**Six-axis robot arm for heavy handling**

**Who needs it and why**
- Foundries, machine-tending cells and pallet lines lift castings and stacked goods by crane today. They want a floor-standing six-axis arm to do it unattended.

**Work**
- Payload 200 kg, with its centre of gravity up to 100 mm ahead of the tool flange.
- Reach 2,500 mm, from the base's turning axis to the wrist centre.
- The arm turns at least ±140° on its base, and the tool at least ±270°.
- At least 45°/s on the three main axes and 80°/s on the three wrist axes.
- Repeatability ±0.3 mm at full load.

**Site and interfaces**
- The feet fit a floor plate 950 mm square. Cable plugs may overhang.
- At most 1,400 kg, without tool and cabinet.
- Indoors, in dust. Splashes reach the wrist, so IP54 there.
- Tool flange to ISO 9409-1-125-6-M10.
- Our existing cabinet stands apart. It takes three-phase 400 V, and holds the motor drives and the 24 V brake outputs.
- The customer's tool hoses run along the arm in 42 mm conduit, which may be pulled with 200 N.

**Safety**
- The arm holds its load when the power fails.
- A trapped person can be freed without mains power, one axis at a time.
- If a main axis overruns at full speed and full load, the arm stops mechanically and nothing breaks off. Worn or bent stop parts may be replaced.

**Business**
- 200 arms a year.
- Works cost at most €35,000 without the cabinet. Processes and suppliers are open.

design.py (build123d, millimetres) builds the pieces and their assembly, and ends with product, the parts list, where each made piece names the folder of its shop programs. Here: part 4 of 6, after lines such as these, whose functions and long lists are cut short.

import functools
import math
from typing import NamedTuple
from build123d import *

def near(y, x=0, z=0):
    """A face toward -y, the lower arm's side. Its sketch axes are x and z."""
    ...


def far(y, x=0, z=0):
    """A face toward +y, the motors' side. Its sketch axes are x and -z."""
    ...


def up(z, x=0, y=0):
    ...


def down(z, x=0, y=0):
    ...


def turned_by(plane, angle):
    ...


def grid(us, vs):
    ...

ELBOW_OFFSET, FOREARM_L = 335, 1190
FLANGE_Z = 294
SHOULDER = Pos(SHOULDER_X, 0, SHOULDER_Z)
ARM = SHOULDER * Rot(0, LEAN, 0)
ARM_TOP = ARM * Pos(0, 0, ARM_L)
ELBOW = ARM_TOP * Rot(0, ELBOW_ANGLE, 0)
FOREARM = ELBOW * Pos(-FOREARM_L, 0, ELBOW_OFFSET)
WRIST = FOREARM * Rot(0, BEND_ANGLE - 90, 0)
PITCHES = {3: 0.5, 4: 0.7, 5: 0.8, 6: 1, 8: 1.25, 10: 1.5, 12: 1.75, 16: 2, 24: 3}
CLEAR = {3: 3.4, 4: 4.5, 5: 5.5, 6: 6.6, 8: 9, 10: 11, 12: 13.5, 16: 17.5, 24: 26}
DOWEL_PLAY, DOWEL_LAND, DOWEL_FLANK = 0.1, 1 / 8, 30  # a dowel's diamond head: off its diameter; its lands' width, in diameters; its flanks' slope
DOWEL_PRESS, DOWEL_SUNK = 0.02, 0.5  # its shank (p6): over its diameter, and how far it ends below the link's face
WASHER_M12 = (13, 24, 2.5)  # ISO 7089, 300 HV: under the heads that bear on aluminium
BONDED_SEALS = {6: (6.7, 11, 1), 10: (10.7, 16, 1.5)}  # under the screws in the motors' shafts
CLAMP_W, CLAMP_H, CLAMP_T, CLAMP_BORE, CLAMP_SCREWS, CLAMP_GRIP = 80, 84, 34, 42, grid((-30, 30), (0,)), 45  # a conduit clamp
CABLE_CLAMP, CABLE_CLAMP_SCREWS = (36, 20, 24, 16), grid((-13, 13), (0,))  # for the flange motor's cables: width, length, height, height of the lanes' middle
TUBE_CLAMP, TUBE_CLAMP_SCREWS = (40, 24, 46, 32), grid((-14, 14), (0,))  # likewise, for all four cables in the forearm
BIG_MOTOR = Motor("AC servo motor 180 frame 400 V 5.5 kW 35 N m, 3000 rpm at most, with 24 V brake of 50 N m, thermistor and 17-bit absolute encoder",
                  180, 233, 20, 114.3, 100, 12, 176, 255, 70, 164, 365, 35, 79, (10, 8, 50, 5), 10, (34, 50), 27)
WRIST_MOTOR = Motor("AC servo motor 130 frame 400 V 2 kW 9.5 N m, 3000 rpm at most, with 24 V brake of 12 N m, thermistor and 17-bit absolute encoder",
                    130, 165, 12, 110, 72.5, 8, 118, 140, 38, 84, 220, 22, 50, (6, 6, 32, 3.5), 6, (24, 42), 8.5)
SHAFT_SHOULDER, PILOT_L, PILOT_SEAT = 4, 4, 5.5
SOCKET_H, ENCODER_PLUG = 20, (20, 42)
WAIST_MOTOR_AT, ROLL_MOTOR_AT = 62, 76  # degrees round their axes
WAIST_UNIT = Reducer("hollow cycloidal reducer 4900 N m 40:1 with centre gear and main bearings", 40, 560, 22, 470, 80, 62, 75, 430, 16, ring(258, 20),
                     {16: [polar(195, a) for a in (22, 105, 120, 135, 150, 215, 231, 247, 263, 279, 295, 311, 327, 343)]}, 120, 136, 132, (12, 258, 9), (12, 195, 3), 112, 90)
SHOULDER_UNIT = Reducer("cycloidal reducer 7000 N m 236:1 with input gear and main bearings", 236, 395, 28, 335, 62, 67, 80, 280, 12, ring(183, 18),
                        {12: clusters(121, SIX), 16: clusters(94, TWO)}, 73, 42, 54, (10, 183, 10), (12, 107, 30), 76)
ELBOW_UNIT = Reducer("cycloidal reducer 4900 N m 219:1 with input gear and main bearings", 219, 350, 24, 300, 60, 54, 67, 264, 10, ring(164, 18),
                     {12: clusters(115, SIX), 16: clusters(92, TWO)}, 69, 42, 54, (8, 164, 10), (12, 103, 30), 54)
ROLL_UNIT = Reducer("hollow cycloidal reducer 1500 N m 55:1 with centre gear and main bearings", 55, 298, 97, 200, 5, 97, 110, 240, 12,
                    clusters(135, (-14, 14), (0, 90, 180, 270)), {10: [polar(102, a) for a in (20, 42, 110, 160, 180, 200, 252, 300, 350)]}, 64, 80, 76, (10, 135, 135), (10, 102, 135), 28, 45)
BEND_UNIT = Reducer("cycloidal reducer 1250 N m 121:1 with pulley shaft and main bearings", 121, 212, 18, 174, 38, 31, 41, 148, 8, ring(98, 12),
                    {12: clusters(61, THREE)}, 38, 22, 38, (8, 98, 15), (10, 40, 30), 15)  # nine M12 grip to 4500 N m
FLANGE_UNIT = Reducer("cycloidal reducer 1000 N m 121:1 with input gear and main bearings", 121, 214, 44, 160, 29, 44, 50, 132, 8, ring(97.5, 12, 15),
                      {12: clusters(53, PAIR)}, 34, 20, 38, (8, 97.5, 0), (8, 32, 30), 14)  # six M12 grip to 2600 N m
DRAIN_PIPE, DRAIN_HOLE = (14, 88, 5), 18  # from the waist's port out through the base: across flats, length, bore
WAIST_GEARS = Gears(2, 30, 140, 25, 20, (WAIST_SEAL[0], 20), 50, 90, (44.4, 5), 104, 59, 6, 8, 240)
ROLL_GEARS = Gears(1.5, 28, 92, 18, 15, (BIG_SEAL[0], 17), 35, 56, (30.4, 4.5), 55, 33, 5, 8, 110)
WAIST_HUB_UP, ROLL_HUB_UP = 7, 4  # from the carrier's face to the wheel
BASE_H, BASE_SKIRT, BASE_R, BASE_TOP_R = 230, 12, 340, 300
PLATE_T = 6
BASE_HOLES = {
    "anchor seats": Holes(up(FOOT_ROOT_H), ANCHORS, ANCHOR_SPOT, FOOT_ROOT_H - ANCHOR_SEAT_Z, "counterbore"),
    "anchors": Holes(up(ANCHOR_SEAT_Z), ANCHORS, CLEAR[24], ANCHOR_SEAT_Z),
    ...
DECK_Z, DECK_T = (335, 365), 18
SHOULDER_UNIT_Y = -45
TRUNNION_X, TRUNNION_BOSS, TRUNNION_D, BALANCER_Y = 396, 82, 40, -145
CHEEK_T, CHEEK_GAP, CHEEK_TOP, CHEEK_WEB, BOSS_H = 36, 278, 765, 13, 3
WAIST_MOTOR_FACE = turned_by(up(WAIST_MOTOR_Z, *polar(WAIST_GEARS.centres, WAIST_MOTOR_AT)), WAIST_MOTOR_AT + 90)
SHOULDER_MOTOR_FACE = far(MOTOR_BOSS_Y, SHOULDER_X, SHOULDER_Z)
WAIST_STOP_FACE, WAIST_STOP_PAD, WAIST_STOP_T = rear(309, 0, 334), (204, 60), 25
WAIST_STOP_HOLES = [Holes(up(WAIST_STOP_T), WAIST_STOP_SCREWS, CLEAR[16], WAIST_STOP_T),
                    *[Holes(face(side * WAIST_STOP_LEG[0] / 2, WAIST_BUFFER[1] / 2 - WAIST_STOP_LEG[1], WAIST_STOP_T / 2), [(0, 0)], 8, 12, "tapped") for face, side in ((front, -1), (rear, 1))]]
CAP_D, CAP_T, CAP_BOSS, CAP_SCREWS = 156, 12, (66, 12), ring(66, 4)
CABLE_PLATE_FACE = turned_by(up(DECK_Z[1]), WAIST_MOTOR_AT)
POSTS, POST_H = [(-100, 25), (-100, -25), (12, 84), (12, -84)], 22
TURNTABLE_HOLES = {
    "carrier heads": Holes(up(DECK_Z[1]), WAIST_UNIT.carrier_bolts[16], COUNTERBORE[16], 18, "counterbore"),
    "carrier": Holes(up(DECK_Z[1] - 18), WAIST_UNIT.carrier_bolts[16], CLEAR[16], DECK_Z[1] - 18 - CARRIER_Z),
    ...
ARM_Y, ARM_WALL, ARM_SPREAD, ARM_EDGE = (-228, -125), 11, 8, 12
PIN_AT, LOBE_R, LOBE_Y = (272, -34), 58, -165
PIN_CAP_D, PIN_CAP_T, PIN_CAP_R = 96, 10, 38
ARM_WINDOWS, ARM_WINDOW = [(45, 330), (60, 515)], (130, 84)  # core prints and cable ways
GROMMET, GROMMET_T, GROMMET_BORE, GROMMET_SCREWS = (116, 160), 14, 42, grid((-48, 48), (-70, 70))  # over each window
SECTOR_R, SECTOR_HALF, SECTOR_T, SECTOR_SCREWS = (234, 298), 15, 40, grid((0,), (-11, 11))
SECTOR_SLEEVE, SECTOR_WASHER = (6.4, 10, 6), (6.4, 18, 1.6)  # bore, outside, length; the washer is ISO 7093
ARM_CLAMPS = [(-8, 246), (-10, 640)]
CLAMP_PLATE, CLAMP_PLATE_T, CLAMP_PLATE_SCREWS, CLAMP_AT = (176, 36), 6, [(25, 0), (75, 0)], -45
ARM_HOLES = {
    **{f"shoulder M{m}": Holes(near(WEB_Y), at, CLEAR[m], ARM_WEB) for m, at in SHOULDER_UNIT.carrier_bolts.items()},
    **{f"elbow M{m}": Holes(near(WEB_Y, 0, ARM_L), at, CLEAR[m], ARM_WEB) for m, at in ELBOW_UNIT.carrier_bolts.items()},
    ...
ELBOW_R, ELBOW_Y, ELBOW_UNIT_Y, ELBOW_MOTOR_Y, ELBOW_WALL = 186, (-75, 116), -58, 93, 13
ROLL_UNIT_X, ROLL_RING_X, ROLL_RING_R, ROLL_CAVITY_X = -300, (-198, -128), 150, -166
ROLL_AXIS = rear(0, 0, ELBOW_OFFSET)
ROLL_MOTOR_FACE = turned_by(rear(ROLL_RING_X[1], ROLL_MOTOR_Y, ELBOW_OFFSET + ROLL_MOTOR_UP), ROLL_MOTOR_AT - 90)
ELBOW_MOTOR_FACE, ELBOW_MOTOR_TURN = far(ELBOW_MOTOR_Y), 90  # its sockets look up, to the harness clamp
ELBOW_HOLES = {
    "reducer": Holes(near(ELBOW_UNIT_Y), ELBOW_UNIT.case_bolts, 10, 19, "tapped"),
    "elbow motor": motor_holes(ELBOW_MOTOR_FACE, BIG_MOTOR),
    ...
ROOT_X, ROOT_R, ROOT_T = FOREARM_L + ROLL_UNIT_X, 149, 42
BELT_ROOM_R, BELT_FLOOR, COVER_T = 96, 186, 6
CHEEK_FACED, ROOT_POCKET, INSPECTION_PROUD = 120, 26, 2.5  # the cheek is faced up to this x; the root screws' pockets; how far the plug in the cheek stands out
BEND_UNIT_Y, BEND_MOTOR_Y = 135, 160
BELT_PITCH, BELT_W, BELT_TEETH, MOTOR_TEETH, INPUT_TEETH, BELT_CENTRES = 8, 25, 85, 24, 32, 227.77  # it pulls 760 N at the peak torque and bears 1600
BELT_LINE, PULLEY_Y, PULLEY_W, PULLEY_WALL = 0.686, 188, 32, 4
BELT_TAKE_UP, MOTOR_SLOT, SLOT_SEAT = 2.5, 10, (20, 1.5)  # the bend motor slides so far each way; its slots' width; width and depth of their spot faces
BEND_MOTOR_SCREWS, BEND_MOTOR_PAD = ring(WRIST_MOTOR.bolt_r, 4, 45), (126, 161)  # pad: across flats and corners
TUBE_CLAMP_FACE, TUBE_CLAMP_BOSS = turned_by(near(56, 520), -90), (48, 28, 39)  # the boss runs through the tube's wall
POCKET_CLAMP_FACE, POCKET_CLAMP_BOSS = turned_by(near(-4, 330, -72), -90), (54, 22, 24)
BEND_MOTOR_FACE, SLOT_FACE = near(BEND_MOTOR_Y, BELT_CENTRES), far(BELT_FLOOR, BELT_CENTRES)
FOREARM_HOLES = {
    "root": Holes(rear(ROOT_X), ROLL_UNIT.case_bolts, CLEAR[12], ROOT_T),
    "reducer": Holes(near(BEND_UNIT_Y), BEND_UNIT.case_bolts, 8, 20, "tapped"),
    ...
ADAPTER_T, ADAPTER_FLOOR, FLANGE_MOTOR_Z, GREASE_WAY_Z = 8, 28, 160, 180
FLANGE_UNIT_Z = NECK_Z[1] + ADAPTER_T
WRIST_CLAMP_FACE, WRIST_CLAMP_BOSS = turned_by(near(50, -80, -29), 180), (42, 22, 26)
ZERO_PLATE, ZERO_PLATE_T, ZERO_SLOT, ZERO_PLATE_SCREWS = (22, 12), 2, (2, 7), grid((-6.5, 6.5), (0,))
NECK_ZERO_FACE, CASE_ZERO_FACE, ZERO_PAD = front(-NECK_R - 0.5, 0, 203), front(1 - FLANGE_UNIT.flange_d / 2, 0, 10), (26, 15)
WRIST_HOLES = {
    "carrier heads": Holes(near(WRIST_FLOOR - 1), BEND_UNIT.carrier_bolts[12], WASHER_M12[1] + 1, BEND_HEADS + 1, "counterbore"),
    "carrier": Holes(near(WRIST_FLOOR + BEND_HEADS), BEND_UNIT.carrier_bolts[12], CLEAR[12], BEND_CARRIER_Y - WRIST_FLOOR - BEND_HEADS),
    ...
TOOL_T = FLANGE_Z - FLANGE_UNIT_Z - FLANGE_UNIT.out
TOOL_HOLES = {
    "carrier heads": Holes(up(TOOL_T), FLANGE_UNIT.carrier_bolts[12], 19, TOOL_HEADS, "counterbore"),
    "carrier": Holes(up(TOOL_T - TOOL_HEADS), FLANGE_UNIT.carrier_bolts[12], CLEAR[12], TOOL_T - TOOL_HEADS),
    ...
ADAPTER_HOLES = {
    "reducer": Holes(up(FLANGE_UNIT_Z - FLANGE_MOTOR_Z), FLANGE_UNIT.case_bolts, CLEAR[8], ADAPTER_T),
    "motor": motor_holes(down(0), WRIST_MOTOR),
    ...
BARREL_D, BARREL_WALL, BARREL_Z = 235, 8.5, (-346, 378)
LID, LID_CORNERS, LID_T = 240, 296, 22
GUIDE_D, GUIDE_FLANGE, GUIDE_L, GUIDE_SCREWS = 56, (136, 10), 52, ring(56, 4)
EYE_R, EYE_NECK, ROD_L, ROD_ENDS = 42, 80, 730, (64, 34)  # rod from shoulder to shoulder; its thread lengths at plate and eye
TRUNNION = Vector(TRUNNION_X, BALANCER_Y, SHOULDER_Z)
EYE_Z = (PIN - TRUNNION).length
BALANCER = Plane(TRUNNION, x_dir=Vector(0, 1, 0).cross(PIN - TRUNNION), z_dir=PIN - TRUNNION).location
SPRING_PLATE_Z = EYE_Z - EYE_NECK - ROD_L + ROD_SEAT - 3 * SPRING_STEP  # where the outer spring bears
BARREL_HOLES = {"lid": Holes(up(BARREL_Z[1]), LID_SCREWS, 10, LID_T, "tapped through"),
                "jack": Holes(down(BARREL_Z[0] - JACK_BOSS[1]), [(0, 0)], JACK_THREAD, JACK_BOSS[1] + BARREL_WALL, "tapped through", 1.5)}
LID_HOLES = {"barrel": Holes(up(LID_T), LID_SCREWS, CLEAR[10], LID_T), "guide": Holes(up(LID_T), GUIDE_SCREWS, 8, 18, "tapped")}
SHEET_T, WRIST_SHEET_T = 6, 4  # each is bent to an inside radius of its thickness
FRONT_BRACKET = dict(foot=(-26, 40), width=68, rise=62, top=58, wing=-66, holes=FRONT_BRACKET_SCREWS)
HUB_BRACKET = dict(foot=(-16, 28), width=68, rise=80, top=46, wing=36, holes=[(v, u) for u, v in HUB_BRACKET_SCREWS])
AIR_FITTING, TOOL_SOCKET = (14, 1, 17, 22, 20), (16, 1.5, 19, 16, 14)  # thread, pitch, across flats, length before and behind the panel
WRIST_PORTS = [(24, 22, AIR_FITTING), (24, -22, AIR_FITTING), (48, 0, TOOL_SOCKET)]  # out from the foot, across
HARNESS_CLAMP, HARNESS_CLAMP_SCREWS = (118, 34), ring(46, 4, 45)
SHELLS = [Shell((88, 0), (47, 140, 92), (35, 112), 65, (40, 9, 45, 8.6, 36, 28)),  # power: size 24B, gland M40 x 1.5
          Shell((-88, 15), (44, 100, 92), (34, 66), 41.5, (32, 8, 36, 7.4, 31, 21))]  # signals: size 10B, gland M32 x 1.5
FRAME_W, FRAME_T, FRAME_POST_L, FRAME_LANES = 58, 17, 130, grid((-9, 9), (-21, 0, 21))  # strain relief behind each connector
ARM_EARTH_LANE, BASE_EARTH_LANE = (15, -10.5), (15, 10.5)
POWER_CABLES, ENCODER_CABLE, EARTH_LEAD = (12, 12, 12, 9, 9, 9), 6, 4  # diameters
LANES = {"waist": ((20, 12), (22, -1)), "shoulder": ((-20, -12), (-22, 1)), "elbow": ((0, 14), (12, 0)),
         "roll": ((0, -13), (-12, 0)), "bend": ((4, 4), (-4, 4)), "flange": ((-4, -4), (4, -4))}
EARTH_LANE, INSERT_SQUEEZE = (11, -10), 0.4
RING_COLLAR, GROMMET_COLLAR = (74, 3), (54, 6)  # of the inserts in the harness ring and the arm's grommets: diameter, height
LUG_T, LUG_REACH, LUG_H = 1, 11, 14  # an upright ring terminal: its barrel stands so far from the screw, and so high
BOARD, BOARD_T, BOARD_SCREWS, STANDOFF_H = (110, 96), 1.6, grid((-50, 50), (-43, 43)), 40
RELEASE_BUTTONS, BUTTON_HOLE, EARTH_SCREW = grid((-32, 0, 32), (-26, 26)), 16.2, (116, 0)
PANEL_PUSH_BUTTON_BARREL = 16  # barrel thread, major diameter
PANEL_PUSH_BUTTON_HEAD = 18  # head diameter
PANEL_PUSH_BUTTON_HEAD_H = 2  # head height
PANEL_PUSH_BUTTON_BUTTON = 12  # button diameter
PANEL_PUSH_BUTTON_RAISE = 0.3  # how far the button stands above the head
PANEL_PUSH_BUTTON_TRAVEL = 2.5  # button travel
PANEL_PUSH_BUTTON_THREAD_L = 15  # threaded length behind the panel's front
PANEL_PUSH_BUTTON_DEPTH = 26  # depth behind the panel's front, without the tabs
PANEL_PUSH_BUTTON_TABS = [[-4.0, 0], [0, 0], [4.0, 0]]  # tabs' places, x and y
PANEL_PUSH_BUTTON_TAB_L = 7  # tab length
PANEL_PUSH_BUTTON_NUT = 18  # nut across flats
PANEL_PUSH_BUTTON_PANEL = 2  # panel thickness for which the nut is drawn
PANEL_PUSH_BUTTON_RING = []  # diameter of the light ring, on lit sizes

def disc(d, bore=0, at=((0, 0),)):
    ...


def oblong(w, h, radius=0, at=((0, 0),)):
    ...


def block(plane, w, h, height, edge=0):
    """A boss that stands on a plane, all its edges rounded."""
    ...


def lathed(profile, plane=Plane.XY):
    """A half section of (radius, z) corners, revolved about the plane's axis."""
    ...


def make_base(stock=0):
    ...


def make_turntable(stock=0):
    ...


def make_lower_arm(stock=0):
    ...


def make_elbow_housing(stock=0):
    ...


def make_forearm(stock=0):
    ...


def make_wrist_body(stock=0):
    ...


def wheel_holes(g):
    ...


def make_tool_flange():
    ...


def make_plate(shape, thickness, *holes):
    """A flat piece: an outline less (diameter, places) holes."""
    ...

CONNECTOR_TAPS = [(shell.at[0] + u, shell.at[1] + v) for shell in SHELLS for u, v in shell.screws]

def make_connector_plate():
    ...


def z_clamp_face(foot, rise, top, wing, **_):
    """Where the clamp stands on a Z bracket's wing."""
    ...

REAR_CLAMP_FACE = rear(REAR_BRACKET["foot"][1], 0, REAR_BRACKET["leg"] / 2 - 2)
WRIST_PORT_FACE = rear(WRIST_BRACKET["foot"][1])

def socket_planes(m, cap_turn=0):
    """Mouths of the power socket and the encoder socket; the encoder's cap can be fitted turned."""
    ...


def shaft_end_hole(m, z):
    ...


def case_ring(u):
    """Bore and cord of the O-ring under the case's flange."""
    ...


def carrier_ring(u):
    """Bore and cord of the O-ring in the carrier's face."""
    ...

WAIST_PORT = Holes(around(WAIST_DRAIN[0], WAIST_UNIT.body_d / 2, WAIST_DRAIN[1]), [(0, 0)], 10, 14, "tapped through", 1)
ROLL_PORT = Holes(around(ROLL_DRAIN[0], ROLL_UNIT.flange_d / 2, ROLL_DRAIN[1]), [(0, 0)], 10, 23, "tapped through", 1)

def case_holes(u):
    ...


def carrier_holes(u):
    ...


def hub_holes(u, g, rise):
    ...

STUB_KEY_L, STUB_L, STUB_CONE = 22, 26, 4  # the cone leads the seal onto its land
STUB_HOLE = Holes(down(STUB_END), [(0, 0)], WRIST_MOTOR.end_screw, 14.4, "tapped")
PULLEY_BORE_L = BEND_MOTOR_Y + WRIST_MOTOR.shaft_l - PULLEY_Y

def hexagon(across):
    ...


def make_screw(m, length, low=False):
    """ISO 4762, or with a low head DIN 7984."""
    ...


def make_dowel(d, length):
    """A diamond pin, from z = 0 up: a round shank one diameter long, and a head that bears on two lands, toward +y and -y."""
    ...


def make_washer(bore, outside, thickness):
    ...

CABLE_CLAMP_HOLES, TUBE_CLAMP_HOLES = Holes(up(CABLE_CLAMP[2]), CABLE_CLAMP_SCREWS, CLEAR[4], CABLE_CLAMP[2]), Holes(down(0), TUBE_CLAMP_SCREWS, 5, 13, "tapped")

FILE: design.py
def make_connector(shell):
    """Bulkhead housing with its insert, and the mated hood."""
    w, h, out = shell.size
    with BuildPart() as connector:
        extrude(oblong(w, h, 4), amount=5)
        extrude(oblong(w, 2 * shell.screw_v - 11, 6), amount=28)
        add(block(up(26), w - 2, 2 * shell.screw_v - 11, out - 26, 6))
        extrude(up(16) * oblong(w + 12, 14, 3), amount=26)  # locking lever
        extrude(oblong(shell.cut[0] - 1, shell.cut[1] - 1), amount=-22)
        extrude(disc(CLEAR[4], 0, shell.screws), amount=5, mode=Mode.SUBTRACT)
        extrude(up(out) * disc(shell.gland[0]), amount=-shell.gland[1] - 1, mode=Mode.SUBTRACT)
    return connector.part


def make_gland(shell):
    thread, thread_l, across, body, height, bore = shell.gland
    with BuildPart() as gland:
        extrude(disc(thread), amount=-thread_l)
        extrude(hexagon(across), amount=body)
        extrude(disc(thread - 0.8), amount=body + 4)
        extrude(up(body + 4) * hexagon(across), amount=10)
        add(lathed([(0, body + 14), (across / 2 - 0.5, body + 14), (across / 2 - 0.5, height, 6), (0, height)]))
        extrude(up(-thread_l) * disc(bore), amount=thread_l + height, mode=Mode.SUBTRACT)
    return gland.part


def make_bulkhead(thread, pitch, across, above, below):
    """A panel fitting; z = 0 is the panel's front."""
    with BuildPart() as fitting:
        extrude(hexagon(across), amount=5)
        extrude(up(-below) * disc(thread), amount=above + below)
        extrude(up(-below) * disc(thread / 2), amount=above + below, mode=Mode.SUBTRACT)
    return fitting.part


def make_rescue_socket():
    """Drawn with its screw cap on; z = 0 is the panel's front."""
    d, _, across, above, below = TOOL_SOCKET
    with BuildPart() as socket:
        extrude(hexagon(across), amount=5)
        add(lathed([(0, -below), (d / 2, -below), (d / 2, above, 2), (0, above)]))
    return socket.part


def make_panel_push_button_body():
    with BuildPart() as body:
        with Locations((0, 0, PANEL_PUSH_BUTTON_HEAD_H / 2)):
            Cylinder(PANEL_PUSH_BUTTON_HEAD / 2, PANEL_PUSH_BUTTON_HEAD_H)
        chamfer(body.edges().sort_by(Axis.Z)[-1], 0.8)
        with Locations((0, 0, -PANEL_PUSH_BUTTON_THREAD_L / 2)):
            Cylinder(PANEL_PUSH_BUTTON_BARREL / 2, PANEL_PUSH_BUTTON_THREAD_L)
        with Locations((0, 0, -PANEL_PUSH_BUTTON_DEPTH / 2)):
            Cylinder(PANEL_PUSH_BUTTON_BARREL / 2 - 1, PANEL_PUSH_BUTTON_DEPTH)  # plastic switch block
        with Locations(*[(x, y, -PANEL_PUSH_BUTTON_DEPTH - PANEL_PUSH_BUTTON_TAB_L / 2) for x, y in PANEL_PUSH_BUTTON_TABS]):
            Box(0.5, 2.2 if PANEL_PUSH_BUTTON_BARREL < 14 else 2.8, PANEL_PUSH_BUTTON_TAB_L)
        with Locations(*[Location((x, y, -PANEL_PUSH_BUTTON_DEPTH - PANEL_PUSH_BUTTON_TAB_L + 2), (0, 90, 0)) for x, y in PANEL_PUSH_BUTTON_TABS]):
            Cylinder(0.6, 1, mode=Mode.SUBTRACT)
        for ring in PANEL_PUSH_BUTTON_RING:  # light ring round the button
            with Locations((0, 0, PANEL_PUSH_BUTTON_HEAD_H)):
                Cylinder(ring / 2, 0.5, mode=Mode.SUBTRACT)
        with Locations((0, 0, PANEL_PUSH_BUTTON_HEAD_H - 2.6 - PANEL_PUSH_BUTTON_TRAVEL)):
            Cylinder(PANEL_PUSH_BUTTON_BUTTON / 2 + 0.1, 9, align=(Align.CENTER, Align.CENTER, Align.MIN), mode=Mode.SUBTRACT)
    return body.part


def make_panel_push_button_button():
    with BuildPart() as button:
        with Locations((0, 0, PANEL_PUSH_BUTTON_HEAD_H - 2.5)):
            Cylinder(PANEL_PUSH_BUTTON_BUTTON / 2, 2.5 + PANEL_PUSH_BUTTON_RAISE, align=(Align.CENTER, Align.CENTER, Align.MIN))
        fillet(button.edges().sort_by(Axis.Z)[-1], 0.25)
    return button.part


def make_panel_push_button_nut():
    with BuildPart() as nut:
        with BuildSketch(Plane.XY.offset(-PANEL_PUSH_BUTTON_PANEL)):
            RegularPolygon(PANEL_PUSH_BUTTON_NUT / 2, 6, major_radius=False)
            Circle(PANEL_PUSH_BUTTON_BARREL / 2 + 0.04, mode=Mode.SUBTRACT)
        extrude(amount=-3)
    return nut.part


def make_panel_nut(thread, pitch, across, *_):
    return make_plate(hexagon(across), 4, (thread, [(0, 0)]))


# ================================================================ where everything stands
FLOOR, FLIP = Location(), Rot(180, 0, 0)


def on(frame, holes, lift=0):
    """Places over a pattern of holes, so far above its face."""
    return [frame * holes.plane.location * Pos(u, v, lift) for u, v in holes.at]


def over(frame, at, lift):
    return [frame * Pos(u, v, lift) for u, v in at]


# Reducers: where the case stands, and where the carrier does.
WAIST_CASE = WAIST_CARRIER = up(BASE_H).location
SHOULDER_CASE, SHOULDER_CARRIER = (link * near(SHOULDER_UNIT_Y).location for link in (SHOULDER, ARM))
ELBOW_CASE, ELBOW_CARRIER = (link * near(ELBOW_UNIT_Y).location for link in (ELBOW, ARM_TOP))
ROLL_CASE = ROLL_CARRIER = ELBOW * ROLL_AXIS.offset(ROLL_UNIT_X).location
BEND_CASE, BEND_CARRIER = (link * near(BEND_UNIT_Y).location for link in (FOREARM, WRIST))
FLANGE_CASE = FLANGE_CARRIER = WRIST * up(FLANGE_UNIT_Z).location

# Motors: waist, shoulder, elbow; bend, flange, roll.
MAIN_MOTORS = [WAIST_MOTOR_FACE.location * FLIP, SHOULDER_MOTOR_FACE.location * FLIP, ELBOW * turned_by(ELBOW_MOTOR_FACE, -ELBOW_MOTOR_TURN).location * FLIP]
WRIST_MOTORS = [FOREARM * BEND_MOTOR_FACE.location * FLIP, WRIST * turned_by(up(FLANGE_MOTOR_Z), -90).location, ELBOW * ROLL_MOTOR_FACE.location * FLIP]
CAP_TURNS = (0, 0, 180)
POWER_PLUGS = [at * socket_planes(BIG_MOTOR)[0].location for at in MAIN_MOTORS] + [at * socket_planes(WRIST_MOTOR)[0].location for at in WRIST_MOTORS]
ENCODER_PLUGS = [at * socket_planes(BIG_MOTOR)[1].location for at in MAIN_MOTORS] + [at * socket_planes(WRIST_MOTOR, turn)[1].location for at, turn in zip(WRIST_MOTORS, CAP_TURNS)]
SEAL_SEAT = Pos(0, 0, PILOT_SEAT + 0.5)

# A dowel clocks each case and each carrier to its link; the flange case's runs through the adapter
# Its diamond head is relieved toward the axis and away from it, so that the pilot alone centres the joint.
UNITS = {"Waist": WAIST_UNIT, "Shoulder": SHOULDER_UNIT, "Elbow": ELBOW_UNIT, "Roll": ROLL_UNIT, "Bend": BEND_UNIT, "Flange": FLANGE_UNIT}
UNIT_FRAMES = dict(zip(UNITS, ((WAIST_CASE, WAIST_CARRIER), (SHOULDER_CASE, SHOULDER_CARRIER), (ELBOW_CASE, ELBOW_CARRIER), (ROLL_CASE, ROLL_CARRIER), (BEND_CASE, BEND_CARRIER), (FLANGE_CASE, FLANGE_CARRIER))))

UNIT_LINKS = dict(zip(UNITS, (("Base", "Turntable"), ("Turntable", "Lower arm"), ("Elbow housing", "Lower arm"), ("Forearm", "Elbow housing"), ("Forearm", "Wrist body"), ("Wrist body", "Tool flange"))))


def dowel(joint, side):
    """Diameter, length and place; its z points out of the link, and its x away from the axis."""
    u, (case, carrier) = UNITS[joint], UNIT_FRAMES[joint]
    (d, r, angle), face = (u.case_dowel, case) if side == "case" else (u.carrier_dowel, carrier * Pos(0, 0, u.out))
    length = 2 * d + ADAPTER_T * ((joint, side) == ("Flange", "case"))
    return d, length, face * Rot(0, 0, angle) * Pos(r, 0) * Rot(180 * (side == "carrier"), 0, 0) * Pos(0, 0, d - length - DOWEL_SUNK)


def placed_dowel(joint, side):
    d, length, at = dowel(joint, side)
    return at * make_dowel(d, length)


# Spur stages: the wheels are turned so that a tooth meets a gap.
WAIST_HUB, ROLL_HUB = WAIST_CARRIER * Rot(0, 0, WAIST_MOTOR_AT), ROLL_CARRIER * Rot(0, 0, ROLL_MOTOR_AT + 180 / ROLL_GEARS.wheel)
WAIST_WHEEL, ROLL_WHEEL = WAIST_HUB * Pos(0, 0, WAIST_UNIT.out + WAIST_HUB_UP), ROLL_HUB * Pos(0, 0, ROLL_UNIT.out + ROLL_HUB_UP)
WAIST_WASHER, ROLL_WASHER = MAIN_MOTORS[0] * Pos(0, 0, BIG_MOTOR.shaft_l + 0.5), WRIST_MOTORS[2] * Pos(0, 0, WRIST_MOTOR.shaft_l + 0.5)
# Where the bonded seal under each motor shaft's screw lies, and the thread.
SHAFT_SCREW_SEATS = {"Waist pinion": (10, WAIST_WASHER * Pos(0, 0, WAIST_GEARS.washer[1])), "Roll pinion": (6, ROLL_WASHER * Pos(0, 0, ROLL_GEARS.washer[1])),
                     "Shoulder gear": (10, MAIN_MOTORS[1] * Pos(0, 0, BIG_MOTOR.shaft_l + 8)), "Elbow gear": (10, MAIN_MOTORS[2] * Pos(0, 0, BIG_MOTOR.shaft_l + 8)),
                     "Flange gear": (6, WRIST_MOTORS[1] * Pos(0, 0, WRIST_MOTOR.shaft_l + 8))}
SHAFT_SCREWS = {name: [at * Pos(0, 0, BONDED_SEALS[m][2])] for name, (m, at) in SHAFT_SCREW_SEATS.items()}
ROOT_WASHERS, BEND_WASHERS = over(ROLL_CASE * down(-ROOT_T).location, ROLL_UNIT.case_bolts, 0), on(WRIST, WRIST_HOLES["carrier"])
INPUT_PULLEY, MOTOR_PULLEY = (FOREARM * far(PULLEY_Y, x).location for x in (0, BELT_CENTRES))
SLOT_WASHER, SLOT_WASHERS = (8.4, 16, 1.6), over(FOREARM * SLOT_FACE.location, BEND_MOTOR_SCREWS, -SLOT_SEAT[1])  # ISO 7089

BALANCER_LID, BALANCER_ROD, SPRING_FOOT = (BALANCER * Pos(0, 0, z) for z in (BARREL_Z[1], EYE_Z - EYE_NECK, SPRING_PLATE_Z))
GUIDE_AT = BALANCER_LID * Pos(0, 0, LID_T)
TRUNNION_PINS = [TURNTABLE_HOLES[cap].plane.location for cap in ("near cap", "far cap")]
EYE_PIN_AT = ARM * ARM_HOLES["pin cap"].plane.location
TOOL_AT, PANEL = WRIST * Pos(0, 0, FLANGE_Z - TOOL_T), BASE_HOLES["connector plate"].plane.location
CONNECTORS = over(PANEL, [shell.at for shell in SHELLS], PLATE_T)
BUTTONS, RESCUE_SOCKET = over(PANEL, RELEASE_BUTTONS, PLATE_T), PANEL * Pos(0, 0, PLATE_T)
BRAKE_BOARD, BATTERY_BOARD = PANEL * Pos(0, 0, -STANDOFF_H - BOARD_T), PANEL * FLIP * Rot(0, 0, 180) * Pos(0, 0, 2 * STANDOFF_H + BOARD_T)
FRAMES = over(PANEL, [shell.at for shell in SHELLS], -FRAME_POST_L - FRAME_T)
FRAME_POSTS = [at * FLIP for at in over(PANEL, CONNECTOR_TAPS, 0)]
CABLE_PLATE_AT = CABLE_PLATE_FACE.offset(POST_H).location
GROMMETS = [ARM * far(ARM_Y[1], x, z).location for x, z in ARM_WINDOWS]
# Two lugs under the connector plate's earth screw, one on the lower arm and one on the base.
PLATE_EARTH = PANEL * FLIP * Pos(*EARTH_SCREW)
EARTH_LUGS = [PLATE_EARTH * Rot(0, 0, -90), PLATE_EARTH * Pos(0, 0, LUG_T) * Rot(0, 0, 90), ARM * turned_by(ARM_HOLES["earth"].plane, -90).location, *on(FLOOR, BASE_HOLES["earth"])]

CLAMP_PLATES = [*[ARM * near(ARM_Y[0] - BOSS_H, x, z).location for x, z in ARM_CLAMPS], ELBOW * ELBOW_HOLES["clamp plate"].plane.location, FOREARM * FOREARM_HOLES["clamp plate"].plane.location]
FRONT_BRACKET_AT, REAR_BRACKET_AT = (TURNTABLE_HOLES[name].plane.location for name in ("front bracket", "rear bracket"))
HUB_BRACKET_AT, WRIST_BRACKET_AT = ARM * turned_by(ARM_HOLES["hub bracket"].plane, 90).location, WRIST * turned_by(WRIST_HOLES["bracket"].plane, 90).location
# The first seven clamps are for the user's conduit; the last two hold the robot's own harness
CLAMPS = [*[at * Pos(CLAMP_AT, 0, CLAMP_PLATE_T) for at in CLAMP_PLATES], FRONT_BRACKET_AT * z_clamp_face(**FRONT_BRACKET).location, REAR_BRACKET_AT * REAR_CLAMP_FACE.location,
          HUB_BRACKET_AT * z_clamp_face(**HUB_BRACKET).location, TURNTABLE_HOLES["harness clamp"].plane.location, ELBOW * ELBOW_HOLES["harness clamp"].plane.location]
CLAMP_BODIES = ["lower arm", "lower arm", "elbow housing", "forearm", "turntable", "turntable", "lower arm", "turntable", "elbow housing"]
INSERTS = [at * near(CLAMP_T / 2, 0, CLAMP_H - CLAMP_W / 2).location for at in CLAMPS[7:]]
RING_INSERT, GROMMET_INSERTS = up(DECK_Z[1] + POST_H).location, [at * Rot(0, 0, -90) for at in GROMMETS]
TUBE_CLAMP_AT, CABLE_CLAMPS = FOREARM * TUBE_CLAMP_FACE.location, [FOREARM * POCKET_CLAMP_FACE.location, WRIST * WRIST_CLAMP_FACE.location]
ZERO_PLATES = [WRIST * NECK_ZERO_FACE.location, FLANGE_CASE * CASE_ZERO_FACE.location]
DRAIN_PIPE_AT, JACK_PLUG = WAIST_CASE * WAIST_PORT.plane.location, BALANCER * BARREL_HOLES["jack"].plane.location
USER_PORTS = [WRIST_BRACKET_AT * WRIST_PORT_FACE.location * Pos(across, out) for out, across, _ in WRIST_PORTS]
PANEL_BACK = down(-WRIST_SHEET_T).location
PLUGS = [("turntable", at) for name in ("waist grease", "shoulder grease", "shoulder drain") for at in on(FLOOR, TURNTABLE_HOLES[name])] \
    + [("lower arm", at) for at in on(ARM, ARM_HOLES["grease"])] + [("elbow housing", at) for name in ("elbow grease", "roll grease") for at in on(ELBOW, ELBOW_HOLES[name])] \
    + [("forearm", at) for at in (*on(FOREARM, FOREARM_HOLES["drain"]), *on(FOREARM, FOREARM_HOLES["inspection"], INSPECTION_PROUD), *on(ROLL_CASE, ROLL_PORT))] \
    + [("wrist", at) for at in on(WRIST, WRIST_HOLES["grease"])] + [("base", DRAIN_PIPE_AT * Pos(0, 0, DRAIN_PIPE[1]))]
NECK_PLUG, TOOL_PLUG = WRIST * WRIST_HOLES["flange grease"].plane.location, TOOL_AT * TOOL_HOLES["plug"].plane.location
SHOULDER_BUFFERS = [at for name in ("front buffer", "rear buffer") for at in on(FLOOR, TURNTABLE_HOLES[name])]
WAIST_BUFFERS = [at for holes in WAIST_STOP_HOLES[1:] for at in on(WAIST_STOP_FACE.location, holes)]
ELBOW_BUFFERS = [at for name in ("front buffer", "rear buffer") for at in on(ARM, ARM_HOLES[name])]
BUFFERS = {"Shoulder buffer": (SECTOR_T, 15, 8, 14, 9), "Elbow buffer": (40, 30, 8, 12)}  # diameter, height, stud and its length, well

# Socket cap screws: thread, length, the body that carries them, and where their heads bear.
# All are class 12.9 and set with thread locker, as is the rod end. The carriers' screws pass inside the O-rings,
# so a bead of flange sealant is laid round their holes. Neither paste is drawn
SCREWS = {
    "Panel screw": (6, 16, "base", on(FLOOR, BASE_HOLES["connector plate"], PLATE_T)),
    "Connector screw": (4, 16, "base", over(PANEL, CONNECTOR_TAPS, PLATE_T + 5)),
    "Frame screw": (4, 25, "base", [at * Pos(0, 0, FRAME_POST_L + FRAME_T) for at in FRAME_POSTS]),
    "Board screw": (3, 6, "base", over(BATTERY_BOARD, BOARD_SCREWS, BOARD_T)),
    "Earth screw": (6, 8, "base", [PLATE_EARTH * Pos(0, 0, 2 * LUG_T)]),
    "Base earth screw": (6, 10, "base", on(FLOOR, BASE_HOLES["earth"], LUG_T)),
    "Blanking screw": (12, 25, "base", on(FLOOR, BASE_HOLES["lug"])),
    "Waist case screw": (16, 45, "base", on(FLOOR, BASE_HOLES["reducer"], WAIST_UNIT.flange_t)),
    "Waist wheel screw": (6, 20, "waist input", on(WAIST_WHEEL, wheel_holes(WAIST_GEARS))),
    "Waist pinion screw": (10, 25, "waist rotor", SHAFT_SCREWS["Waist pinion"]),
    "Waist stop screw": (16, 45, "turntable", on(FLOOR, TURNTABLE_HOLES["waist stop"], WAIST_STOP_T)),
    "Waist carrier screw": (16, 65, "turntable", on(FLOOR, TURNTABLE_HOLES["carrier"])),
    "Waist motor screw": (12, 35, "turntable", on(FLOOR, TURNTABLE_HOLES["waist motor"], BIG_MOTOR.flange_t)),
    "Cable plate screw": (6, 16, "turntable", over(CABLE_PLATE_AT, POSTS, PLATE_T)),
    "Harness ring screw": (6, 40, "turntable", over(CABLE_PLATE_AT, HARNESS_CLAMP_SCREWS, PLATE_T + HARNESS_CLAMP[1])),
    "Shoulder case screw": (12, 45, "turntable", on(FLOOR, TURNTABLE_HOLES["reducer"], SHOULDER_UNIT.flange_t)),
    "Shoulder motor screw": (12, 35, "turntable", on(FLOOR, TURNTABLE_HOLES["shoulder motor"], BIG_MOTOR.flange_t)),
    "Shoulder gear screw": (10, 25, "shoulder rotor", SHAFT_SCREWS["Shoulder gear"]),
    "Near trunnion screw": (10, 30, "turntable", on(FLOOR, TURNTABLE_HOLES["near cap"], CAP_T)),
    "Far trunnion screw": (10, 30, "turntable", on(FLOOR, TURNTABLE_HOLES["far cap"], CAP_T)),
    "Cheek bracket screw": (8, 16, "turntable", [at for name in ("front bracket", "rear bracket") for at in on(FLOOR, TURNTABLE_HOLES[name], SHEET_T)]),
    "Shoulder hub screw M12": (12, 55, "lower arm", on(ARM, ARM_HOLES["shoulder M12"])),
    "Shoulder hub screw M16": (16, 60, "lower arm", on(ARM, ARM_HOLES["shoulder M16"])),
    "Elbow hub screw M12": (12, 55, "lower arm", on(ARM, ARM_HOLES["elbow M12"])),
    "Elbow hub screw M16": (16, 60, "lower arm", on(ARM, ARM_HOLES["elbow M16"])),
    "Eye pin screw": (8, 25, "lower arm", on(ARM, ARM_HOLES["pin cap"], PIN_CAP_T)),
    "Stop pad screw": (6, 20, "lower arm", on(ARM, ARM_HOLES["sector"], SECTOR_SLEEVE[2] + SECTOR_WASHER[2])),
    "Grommet screw": (6, 25, "lower arm", on(ARM, ARM_HOLES["grommets"], GROMMET_T)),
    "Arm earth screw": (6, 10, "lower arm", on(ARM, ARM_HOLES["earth"], LUG_T)),
    "Arm plate screw": (8, 20, "lower arm", on(ARM, ARM_HOLES["clamp plates"], CLAMP_PLATE_T)),
    "Hub bracket screw": (8, 16, "lower arm", on(ARM, ARM_HOLES["hub bracket"], SHEET_T)),
    "Lid screw": (10, 40, "barrel", on(BALANCER_LID, LID_HOLES["barrel"])),
    "Guide screw": (8, 25, "barrel", on(BALANCER_LID, LID_HOLES["guide"], GUIDE_FLANGE[1])),
    "Elbow case screw": (10, 40, "elbow housing", on(ELBOW, ELBOW_HOLES["reducer"], ELBOW_UNIT.flange_t)),
    "Elbow motor screw": (12, 35, "elbow housing", on(ELBOW, ELBOW_HOLES["elbow motor"], BIG_MOTOR.flange_t)),
    "Elbow gear screw": (10, 25, "elbow rotor", SHAFT_SCREWS["Elbow gear"]),
    "Elbow plate screw": (8, 20, "elbow housing", on(ELBOW, ELBOW_HOLES["clamp plate"], CLAMP_PLATE_T)),
    "Roll carrier screw": (10, 60, "elbow housing", on(ELBOW, ELBOW_HOLES["carrier"])),
    "Roll motor screw": (8, 25, "elbow housing", on(ELBOW, ELBOW_HOLES["roll motor"], WRIST_MOTOR.flange_t)),
    "Roll wheel screw": (5, 16, "roll input", on(ROLL_WHEEL, wheel_holes(ROLL_GEARS))),
    "Roll pinion screw": (6, 16, "roll rotor", SHAFT_SCREWS["Roll pinion"]),
    "Forearm screw": (12, 65, "forearm", [at * Pos(0, 0, WASHER_M12[2]) for at in ROOT_WASHERS]),
    "Tube clamp screw": (5, 50, "forearm", on(FOREARM, FOREARM_HOLES["tube clamp"])),
    "Pocket clamp screw": (4, 35, "forearm", on(CABLE_CLAMPS[0], CABLE_CLAMP_HOLES)),
    "Forearm plate screw": (8, 20, "forearm", on(FOREARM, FOREARM_HOLES["clamp plate"], CLAMP_PLATE_T)),
    "Bend case screw": (8, 35, "forearm", on(FOREARM, FOREARM_HOLES["reducer"], BEND_UNIT.flange_t)),
    "Bend motor screw": (8, 50, "forearm", over(FOREARM * BEND_MOTOR_FACE.location, BEND_MOTOR_SCREWS, WRIST_MOTOR.flange_t)),
    "Motor pulley screw": (6, 16, "bend rotor", [MOTOR_PULLEY * Pos(0, 0, PULLEY_BORE_L + PULLEY_WALL)]),
    "Input pulley screw": (6, 16, "bend input", [INPUT_PULLEY * Pos(0, 0, STUB_L + PULLEY_WALL)]),
    "Cover screw": (5, 16, "forearm", on(FOREARM, FOREARM_HOLES["cover"], COVER_T)),
    "Bend carrier screw": (12, 35, "wrist", [at * Pos(0, 0, WASHER_M12[2]) for at in BEND_WASHERS]),
    "Wrist clamp screw": (4, 35, "wrist", on(CABLE_CLAMPS[1], CABLE_CLAMP_HOLES)),
    "Zero plate screw": (3, 8, "wrist", [at for plate in ZERO_PLATES for at in over(plate, ZERO_PLATE_SCREWS, ZERO_PLATE_T)]),
    "Flange motor screw": (8, 25, "wrist", on(WRIST * Pos(0, 0, FLANGE_MOTOR_Z), ADAPTER_HOLES["motor"], WRIST_MOTOR.flange_t)),
    "Flange case screw": (8, 60, "wrist", over(FLANGE_CASE, FLANGE_UNIT.case_bolts, FLANGE_UNIT.flange_t - 9)),
    "Flange gear screw": (6, 20, "flange rotor", SHAFT_SCREWS["Flange gear"]),
    "Wrist bracket screw": (6, 12, "wrist", on(WRIST, WRIST_HOLES["bracket"], WRIST_SHEET_T)),
    "Tool flange screw": (12, 25, "tool flange", on(TOOL_AT, TOOL_HOLES["carrier"])),
}


def screws(name):
    thread, length, _, places = SCREWS[name]
    return [at * make_screw(thread, length, name == "Roll pinion screw") for at in places]


def bonded_seal(name):
    m, at = SHAFT_SCREW_SEATS[name]
    return at * make_washer(*BONDED_SEALS[m])


def ring_seat(frame, size):
    """An O-ring in its groove below the frame's face."""
    return frame * Pos(0, 0, -0.4 * size[1])


# ================================================================ the product's lists
def point(frame, x=0, y=0, z=0):
    return [round(v, 2) for v in (frame * Pos(x, y, z)).position]


def heading(frame, x=0, y=0, z=1):
    return [round(v, 5) for v in ((frame * Pos(x, y, z)).position - frame.position).normalized()]


def named(piece, *numbers):
    return [f"{piece}-{n}" for n in numbers]


def first(piece, count=1):
    return named(piece, *range(1, count + 1))


def ones(*pieces):
    return [f"{piece}-1" for piece in pieces]


def case_side(joint):
    return [*ones(f"{joint} reducer case", f"{joint} output seal"), *first(f"{joint} main bearing", 2)]


def carrier_side(joint):
    """Cranks and discs turn and swing inside the carrier; here they ride with it"""
    return [*ones(f"{joint} reducer carrier"), *first(f"{joint} cycloid disc", 2), *first(f"{joint} crankshaft", 3)]


RED, BLACK, EARTH = "#e01b22 paint", "black paint", "#7ab317 rubber"
MOTORS = {"waist": ("Main", 1), "shoulder": ("Main", 2), "elbow": ("Main", 3), "bend": ("Wrist", 1), "flange": ("Wrist", 2), "roll": ("Wrist", 3)}
MOTOR_AT = dict(zip(MOTORS, MAIN_MOTORS + WRIST_MOTORS))


def motor_part(joint, part):
    size, n = MOTORS[joint]
    return "Roll motor frame-1" if (joint, part) == ("roll", "frame") else f"{size} motor {part}-{n}"


def motor_still(joint):
    size, n = MOTORS[joint]
    return [*[motor_part(joint, part) for part in ("frame", "stator", "brake", "encoder")], *named(f"{size} motor bearing", 2 * n - 1, 2 * n)]


def motor_turning(joint):
    return [motor_part(joint, "rotor"), motor_part(joint, "key")]


def motor_plugs(joint):
    size, n = MOTORS[joint]
    return [f"{size} power plug-{n}", f"Encoder plug-{list(MOTORS).index(joint) + 1}"]


def clamp_screws(k):
    return named("Clamp screw", 2 * k + 1, 2 * k + 2) if k < 7 else named("Long clamp screw", 2 * k - 13, 2 * k - 12)


def small_parts(body):
    """The screws, clamps and plugs that a body carries."""
    return [copy for name, (_, _, owner, places) in SCREWS.items() if owner == body for copy in first(name, len(places))] \
        + [copy for k, owner in enumerate(CLAMP_BODIES) if owner == body for copy in (f"Conduit clamp-{k + 1}", *clamp_screws(k))] \
        + [f"Grease plug-{k + 1}" for k, (owner, _) in enumerate(PLUGS) if owner == body]


def thread(male, d, pitch, frame, length):
    """A thread that goes down from the frame's origin."""
    return {"male": male, "d": d, "pitch": pitch, "from": point(frame), "to": point(frame, z=-length)}


def tapped(*patterns):
    return [thread(False, h.d, h.pitch, at, h.depth) for h in patterns if "tapped" in h.kind for at in on(FLOOR, h)]


def made(name, material, finish, **more):
    return {name: {"folder": name.lower().replace(" ", "_"), "material": material, "finish": finish, **more}}


def bought(name, material, finish, grams, **more):
    return {"bought": name, "material": material, "finish": finish, "grams": round(grams, 1), **more}


def dowel_piece(d, length):
    return bought(f"diamond locating pin, hardened and ground, shank {d} p6 x {d}, head {d - DOWEL_PLAY:g} x {length - d}", "tool steel O1", "steel", d * d * length / 215)


def reducer_pieces(joint, u):
    def part(share, finish="steel", material="case-hardening steel 16MnCr5", **more):
        return bought(u.bought, material, finish, 1000 * u.kg * share, **more)

    input_holes = {"Waist": [hub_holes(u, WAIST_GEARS, WAIST_HUB_UP)], "Roll": [hub_holes(u, ROLL_GEARS, ROLL_HUB_UP)], "Bend": [STUB_HOLE]}.get(joint, [])
    rings = {"carrier": carrier_ring(u)} if u.tube else {"carrier": carrier_ring(u), "case": case_ring(u)}
    input_share = 0.06 if input_holes else 0.025
    return {f"{joint} reducer case": part(0.39 - input_share, "blackened steel" if joint in ("Roll", "Flange") else "steel", "ductile iron", threads=tapped(*case_holes(u))),
            f"{joint} reducer carrier": part(0.34, "steel", "ductile iron", threads=tapped(*carrier_holes(u))),
            f"{joint} main bearing": part(0.03, "steel", "bearing steel 100Cr6"), f"{joint} cycloid disc": part(0.08), f"{joint} crankshaft": part(0.014),
            f"{joint} output seal": part(0.002, "black rubber", "rubber NBR"), f"{joint} input gear": part(input_share, threads=tapped(*input_holes)),
            **{f"{joint} {side} O-ring": {"bought": f"ORING {bore:g}x{cord:g}", "material": "rubber NBR", "finish": "black rubber"} for side, (bore, cord) in rings.items()},
            **{f"{joint} {side} dowel": dowel_piece(*dowel(joint, side)[:2]) for side in ("case", "carrier")}}


def motor_frame(m, cap_turn=0):
    sockets = [thread(True, d - 4, 1, mouth.location, 10) for mouth, (d, _) in zip(socket_planes(m, cap_turn), (m.plugs, ENCODER_PLUG))]
    return bought(m.bought, "aluminium A380", BLACK, 260 * m.kg, threads=sockets)


def motor_pieces(size, m):
    def part(share, material, finish, **more):
        return bought(m.bought, material, finish, 1000 * m.kg * share, **more)

    return {f"{size} motor frame": motor_frame(m), f"{size} motor stator": part(0.36, "electrical steel M270-35A", "copper"),
            f"{size} motor rotor": part(0.25, "steel C45", "steel", threads=tapped(shaft_end_hole(m, m.shaft_l))), f"{size} motor brake": part(0.1, "steel C45", "zinc steel"),
            f"{size} motor encoder": part(0.012, "PBT-GF30", "black plastic"), f"{size} motor bearing": part(0.009, "bearing steel 100Cr6", "steel"),
            f"{size} motor key": key_piece(m, m.key[2])}


def key_piece(m, length):
    return bought(f"parallel key DIN6885 A {m.key[0]} x {m.key[1]} x {length}, steel C45", "steel C45", "steel", m.key[0] * m.key[1] * length * 0.0075)


def seal_piece(size):
    return bought("rotary shaft seal {} x {} x {}, type A, nbr".format(*size), "rubber NBR", "black rubber", 0.6 * size[1])


def plug_piece(name, d, grams):
    return bought(name, "zinc", BLACK, grams, threads=[thread(False, d - 4, 1, FLOOR, 8)])


def standoff_piece(m, across, height, stud, material, finish, grams):
    return bought(f"spacer bolt M{m}, {height} high, stud {stud}, hexagon {across}", material, finish, grams,
                  threads=[thread(True, m, PITCHES[m], FLOOR, stud), thread(False, m, PITCHES[m], Pos(0, 0, height), 2 * m)])


def bulkhead_pieces(piece, name, size, grams):
    d, pitch, _, _, below = size
    return {piece: bought(name, "brass C360", "nickel", grams, threads=[thread(True, d, pitch, FLOOR, below)]),
            f"{piece} nut": bought(f"panel nut M{d}x{pitch:g}, nickel-plated brass", "brass C360", "nickel", 4, threads=[thread(False, d, pitch, Pos(0, 0, 4), 4)])}


def hinge(name, parent, child, frame, axis, limits=None, pose=0):
    return {"name": name, "type": "hinge", "on": parent, "moves": child, "at": point(frame), "axis": axis, **({"range": [round(v - pose, 2) for v in limits]} if limits else {})}


def balancer_line(lean):
    """Length from the trunnions to the eye, and how far that line dips below the level, at a lean of the lower arm."""
    line = (SHOULDER * Rot(0, lean, 0) * Pos(PIN_AT[0], BALANCER_Y, PIN_AT[1])).position - TRUNNION
    return line.length, math.degrees(math.atan2(-line.Z, -line.X))


def put(copies, frame=FLOOR, travel=100, way=(0, 0, 1)):
    """A step: the copies come in from that way of the frame, its +z unless another is given."""
    return {"put": [copies] if isinstance(copies, str) else copies, "from": heading(frame, *way), "travel": travel}


BACK = (0, 0, -1)


def drive_in(name, spare=20):
    _, length, _, places = SCREWS[name]
    return put(first(name, len(places)), places[0], length + spare)


def moves(frame, *steps):
    return [[round(a - b, 2) for a, b in zip(point(frame, *step), point(frame))] for step in steps]


def group(name, start, *steps):
    return {"group": name, "steps": [{"put": [start] if isinstance(start, str) else start}, *steps]}


def whole_reducer(joint):
    """As it comes; a sun gear that rides on the motor's shaft is packed loose with it."""
    return [*case_side(joint), *carrier_side(joint), *([] if f"{joint} gear" in SHAFT_SCREWS else [f"{joint} input gear-1"])]


def pin(joint, side):
    """A dowel is pressed into its link, in a guide that sets its lands square to the radius."""
    return put(f"{joint} {side} dowel-1", dowel(joint, side)[2], 30)


def keyed_motor(joint):
    """Its pinion or sun gear is keyed and screwed on at the bench, and passes through the shaft seal with it."""
    at, pinion, gear, steps = MOTOR_AT[joint], f"{joint.title()} pinion", f"{joint.title()} gear", []
    if pinion in SHAFT_SCREWS:
        steps = [put(f"{pinion}-1", at, 100), group(f"{joint} washer", f"{pinion} washer-1", put(f"{pinion} O-ring-1", at, 10)), put(f"@{joint} washer", at, 30),
                 put(f"{pinion} bonded seal-1", at, 30), drive_in(f"{pinion} screw")]
    if gear in SHAFT_SCREWS:
        steps = [put(f"{joint.title()} input gear-1", at, 100), put(f"{gear} bonded seal-1", at, 170), drive_in(f"{gear} screw", 170)]
    return group(f"{joint} motor", [*motor_still(joint), motor_part(joint, "rotor")], put(motor_part(joint, "key"), at, 30, (1, 0, 0)), *steps)


def fit_motor(joint, seal=None):
    """Seal, motor and its four screws, all from the motor's side; so each motor also comes off by itself."""
    at = MOTOR_AT[joint]
    return [*([put(seal, at, 60, BACK)] if seal else []), keyed_motor(joint), put(f"@{joint} motor", at, 260, BACK), drive_in(f"{joint.title()} motor screw")]


def plug_in(joint):
    k = list(MOTORS).index(joint)
    return [put(copy, at, 20) for copy, at in zip(motor_plugs(joint), (POWER_PLUGS[k], ENCODER_PLUGS[k]))]


def fit_clamps(numbers, travel):
    return [step for k in numbers for step in (put(f"Conduit clamp-{k + 1}", CLAMPS[k], travel), put(clamp_screws(k), CLAMPS[k], travel + 60))]


def fit_plugs(body):
    return [put(f"Grease plug-{k + 1}", at, 20) for k, (owner, at) in enumerate(PLUGS) if owner == body]


# ---------------------------------------------------------------- harness
X, Y, Z = (1, 0, 0), (0, 1, 0), (0, 0, 1)


def gate(body, frame, at, way, across):
    """A place that the bundle passes, the way it heads there, and the way its lanes' second number counts."""
    return body, frame * Plane(at, x_dir=Vector(across).cross(Vector(way)), z_dir=way).location


def through_grommet(k, way):
    faces = (0, GROMMET_T + GROMMET_COLLAR[1])[::way]
    return [gate("lower arm", GROMMETS[k], (0, 0, z), (0, 0, way), X) for z in faces]


def through_clamp(body, frame, size):
    _, length, _, middle = size
    return [gate(body, frame, (0, y, middle), (0, -1, 0), Z) for y in (length / 2 + 2, -length / 2 - 2)]

# Between its clamps the bundle is laced into a braided sleeve, which is not drawn
# It is gripped on both sides of every joint, so no plug or lug takes a loop's pull: by the frames in the base, the ring and the shoulder's clamp on the turntable,
# both grommets on the lower arm, the clamp on the elbow housing, and the lined clamps in the forearm and the wrist.
# A loop in the base lets the connector plate be drawn out and laid down.
UP_THE_WAIST = [gate("base", FLOOR, (150, -50, 80), (-1, -0.6, 0), (0.6, -1, 0)), gate("base", FLOOR, (-110, -160, 62), (-1, 0, 0), (0, -1, 0)), gate("base", FLOOR, (-190, -80, 62), Y, (-1, 0, 0)),
                gate("base", FLOOR, (-100, 0, 62), X, Y), gate("base", FLOOR, (0, 0, 140), Z, Y),
                *[gate("turntable", RING_INSERT, (0, 0, z), Z, Y) for z in (0, PLATE_T + HARNESS_CLAMP[1] + RING_COLLAR[1])]]
TO_THE_FAR_SIDE = gate("turntable", FLOOR, (-55, 87, 508), (-0.5, 1, 0.15), (-0.4, 0, -1))
PAST_THE_SHOULDER = [gate("turntable", FLOOR, (-200, 112, 545), (-1, 0, 0.9), Y), gate("turntable", CLAMPS[7], (0, 25, 44), (0, -1, 0), Z), gate("turntable", CLAMPS[7], (0, -25, 44), (0, -1, 0), Z),
                     gate("turntable", FLOOR, (-130, 110, 960), (0.6, 0, 1), (0.5, 0.8, -0.3)), gate("lower arm", ARM, (150, 75, 540), (-0.3, -1, 0.3), (0.9, -0.1, 0.4)),
                     gate("lower arm", ARM, (85, -5, 430), (-0.4, -0.3, -1), (0.7, -0.7, -0.1))]
UP_THE_ARM = [*PAST_THE_SHOULDER, *through_grommet(0, -1), gate("lower arm", ARM, (50, -180, 390), Z, X), gate("lower arm", ARM, (55, -180, 455), Z, X), *through_grommet(1, 1)]
OVER_THE_ELBOW = [gate("lower arm", ARM, (130, 140, 600), (0.5, 1, 0.2), (0.6, -0.1, -0.8)), gate("lower arm", ARM, (330, 260, 640), (1, 0.1, 0.7), (0.5, 0.2, -0.8)),
                  gate("elbow housing", ELBOW, (330, 220, 60), (-1, -0.1, 0.3), (0.1, 0.8, 0.6)), gate("elbow housing", ELBOW, (100, 163, 118), (-1, 0, 0.1), Y),
                  gate("elbow housing", CLAMPS[8], (0, 20, 44), (0, -1, 0), Z), gate("elbow housing", CLAMPS[8], (0, -25, 44), (0, -1, 0), Z)]
DOWN_THE_FOREARM = [gate("elbow housing", ELBOW, (-30, 70, 315), (-0.5, -1, 0.3), Z), gate("elbow housing", ELBOW, (-120, 0, ELBOW_OFFSET), (-1, 0, 0), Z),
                    gate("elbow housing", ELBOW, (-315, 0, ELBOW_OFFSET), (-1, 0, 0), Z), *through_clamp("forearm", TUBE_CLAMP_AT, TUBE_CLAMP)]
# The roll twists the cables between the elbow's clamp and the tube's; the bend flexes the loop between the pocket's clamp and the wrist's.
TO_THE_WRIST = [*through_clamp("forearm", CABLE_CLAMPS[0], CABLE_CLAMP), gate("forearm", FOREARM, (235, -36, -76), (-1, -0.5, -0.1), (0, -1, 0)),
                gate("forearm", FOREARM, (165, -100, -105), (-1, 0, -0.8), (0, -1, 0)), gate("forearm", FOREARM, (95, -20, -140), (-0.7, 1, 0.1), (-1, -0.7, 0)),
                *through_clamp("wrist", CABLE_CLAMPS[1], CABLE_CLAMP), gate("wrist", WRIST, (-80, -15, 32), (0, -1, 0.25), BACK)]
ROUTES = {"waist": [TO_THE_FAR_SIDE], "shoulder": [TO_THE_FAR_SIDE], "elbow": [TO_THE_FAR_SIDE, *UP_THE_ARM, *OVER_THE_ELBOW], "roll": [TO_THE_FAR_SIDE, *UP_THE_ARM, *OVER_THE_ELBOW],
          "bend": [TO_THE_FAR_SIDE, *UP_THE_ARM, *OVER_THE_ELBOW, *DOWN_THE_FOREARM], "flange": [TO_THE_FAR_SIDE, *UP_THE_ARM, *OVER_THE_ELBOW, *DOWN_THE_FOREARM, *TO_THE_WRIST]}
LAST_BENDS = {  # where a cable has left the bundle and turns toward its plug
    ("waist", 0): [gate("turntable", FLOOR, (-134, 180, 530), (-0.1, 1, 0.3), Z)],
    ("waist", 1): [gate("turntable", FLOOR, (-130, 230, 650), (-0.1, 0.3, 1), Y)],
    ("shoulder", 0): [gate("turntable", FLOOR, (-175, 225, 580), (-0.2, 0.5, 1), Y)], ("shoulder", 1): [gate("turntable", FLOOR, (-190, 380, 600), (0, 1, 0.6), Z)],
    ("elbow", 0): [gate("elbow housing", ELBOW, (10, 225, 269), Y, Z), gate("elbow housing", ELBOW, (6, 262, 215), (-0.1, -0.45, -1), Y)],
    ("elbow", 1): [gate("elbow housing", ELBOW, (36, 260, 290), Y, Z), gate("elbow housing", ELBOW, (12, 385, 262), (-0.2, 1, -0.7), Z)],
    ("roll", 0): [gate("elbow housing", ELBOW, (-30, 200, 330), (-0.2, 0.2, 1), Y)],
    ("roll", 1): [gate("elbow housing", ELBOW, (125, 40, 400), (0.1, -1, 0.4), Z), gate("elbow housing", ELBOW, (116, -92, 448), (0, -1, 0.25), Z)],
    ("flange", 0): [gate("wrist", WRIST, (-76, -115, 55), (0.1, -1, 0.2), Z), gate("wrist", WRIST, (-38, -160, 70), (1, 0, 0.3), Z)],
    ("flange", 1): [gate("wrist", WRIST, (-80, -110, 22), (0.1, -1, -0.3), Z), gate("wrist", WRIST, (-38, -152, -12), (1, 0, -0.8), Z)],
}
MOTOR_BODIES = {"waist": "turntable", "shoulder": "turntable", "elbow": "elbow housing", "roll": "elbow housing", "bend": "forearm", "flange": "wrist"}
INSERT_DEPTH = 22


def passing(body, frame, u=0, v=0, z=0, way=Z):
    return [body, point(frame, u, v, z), heading(frame, *way)]


def through_frame(kind, lane):
    return [passing("base", FRAMES[kind], *lane, z, BACK) for z in (FRAME_T, 0)]


def motor_cable(joint, kind):
    """kind 0: the power cable, from the power connector; 1: the encoder's, from the signal connector."""
    k, lane = list(MOTORS).index(joint), LANES[joint][kind]
    plug, length = (POWER_PLUGS[k], (BIG_MOTOR if k < 3 else WRIST_MOTOR).plugs[1]) if kind == 0 else (ENCODER_PLUGS[k], ENCODER_PLUG[1])
    contact = grid((-7, 7), (-13, 1, 15))[k]
    return {"d": ENCODER_CABLE if kind else POWER_CABLES[k], "finish": "black rubber",
            "through": [passing("base", CONNECTORS[kind], *contact, -INSERT_DEPTH, BACK), *through_frame(kind, FRAME_LANES[k]), *[passing(body, at, *lane) for body, at in UP_THE_WAIST + ROUTES[joint]],
                        *[passing(*bend) for bend in LAST_BENDS.get((joint, kind), [])], passing(MOTOR_BODIES[joint], plug, z=length, way=BACK)]}


def bonding_lead():
    """The lower arm carries cables but no motor, so it has an earth lead of its own; both grommets grip it ahead of its lug."""
    return {"d": EARTH_LEAD, "finish": EARTH, "through": [passing("base", EARTH_LUGS[1], LUG_REACH, 0, LUG_H), *through_frame(0, ARM_EARTH_LANE),
                                                          *[passing(body, at, *EARTH_LANE) for body, at in [*UP_THE_WAIST, TO_THE_FAR_SIDE, *UP_THE_ARM]],
                                                          passing(*gate("lower arm", ARM, (94, -62, 524), X, Y)), passing("lower arm", EARTH_LUGS[2], LUG_REACH, 0, LUG_H, BACK)]}


def base_lead():
    """From the power connector's earth contact to the base's own screw, with a loop that lets the plate be drawn out."""
    loop = [gate("base", FLOOR, (190, 130, 70), (-1, 0, -0.3), Z), gate("base", FLOOR, (140, 80, 45), (0, -1, 0), Z), gate("base", FLOOR, (230, -20, 50), (1, -0.4, 0.3), Z)]
    return {"d": EARTH_LEAD, "finish": EARTH, "through": [passing("base", CONNECTORS[0], 7, 45, -INSERT_DEPTH, BACK), *through_frame(0, BASE_EARTH_LANE), *[passing(*at) for at in loop],
                                                          passing("base", EARTH_LUGS[3], LUG_REACH, 0, LUG_H, BACK)]}


def board_leads(start, depth, way, header, pitch, header_h):
    """Both leads from a part in the plate, whose tabs stand 8 apart at that depth, to its header on the brake release board."""
    return [{"d": 1.8, "finish": finish, "through": [passing("base", PANEL, start[0] + 4 * side, start[1], PLATE_T - depth, way),
                                                     passing("base", PANEL, header[0] + side * pitch / 2, header[1], header_h - STANDOFF_H, BACK)]}
            for side, finish in ((1, "red rubber"), (-1, "black rubber"))]


def panel_lead(d, finish, connector, contact, end, depth):
    """A short lead behind the connector plate: from a connector's pin, round a half circle, to a place at that depth."""
    start, end = Vector(*SHELLS[connector].at) + Vector(*contact), Vector(*end)
    middle = (start + end) / 2
    return {"d": d, "finish": finish, "through": [passing("base", PANEL, start.X, start.Y, PLATE_T - INSERT_DEPTH, BACK),
                                                 passing("base", PANEL, middle.X, middle.Y, -max(depth, INSERT_DEPTH) - (end - start).length / 2, tuple(end - start)), passing("base", PANEL, end.X, end.Y, -depth)]}


if __name__ == "__main__":
    assembly = Compound(children=[
        FLOOR * make_base(),  # Base-1
        FLOOR * make_turntable(),  # Turntable-1
        ARM * make_lower_arm(),  # Lower arm-1
        ELBOW * make_elbow_housing(),  # Elbow housing-1
        FOREARM * make_forearm(),  # Forearm-1
        WRIST * make_wrist_body(),  # Wrist body-1
        TOOL_AT * make_tool_flange(),  # Tool flange-1

        PANEL * make_connector_plate(),  # Connector plate-1
        CONNECTORS[0] * make_connector(SHELLS[0]),  # Power connector-1
        CONNECTORS[1] * make_connector(SHELLS[1]),  # Connector-1
        CONNECTORS[0] * Pos(0, 0, SHELLS[0].size[2]) * make_gland(SHELLS[0]),  # Power cable gland-1
        CONNECTORS[1] * Pos(0, 0, SHELLS[1].size[2]) * make_gland(SHELLS[1]),  # Cable gland-1
        *[at * make_panel_push_button_body() for at in BUTTONS],  # Release button
        *[at * make_panel_push_button_button() for at in BUTTONS],  # Release button cap
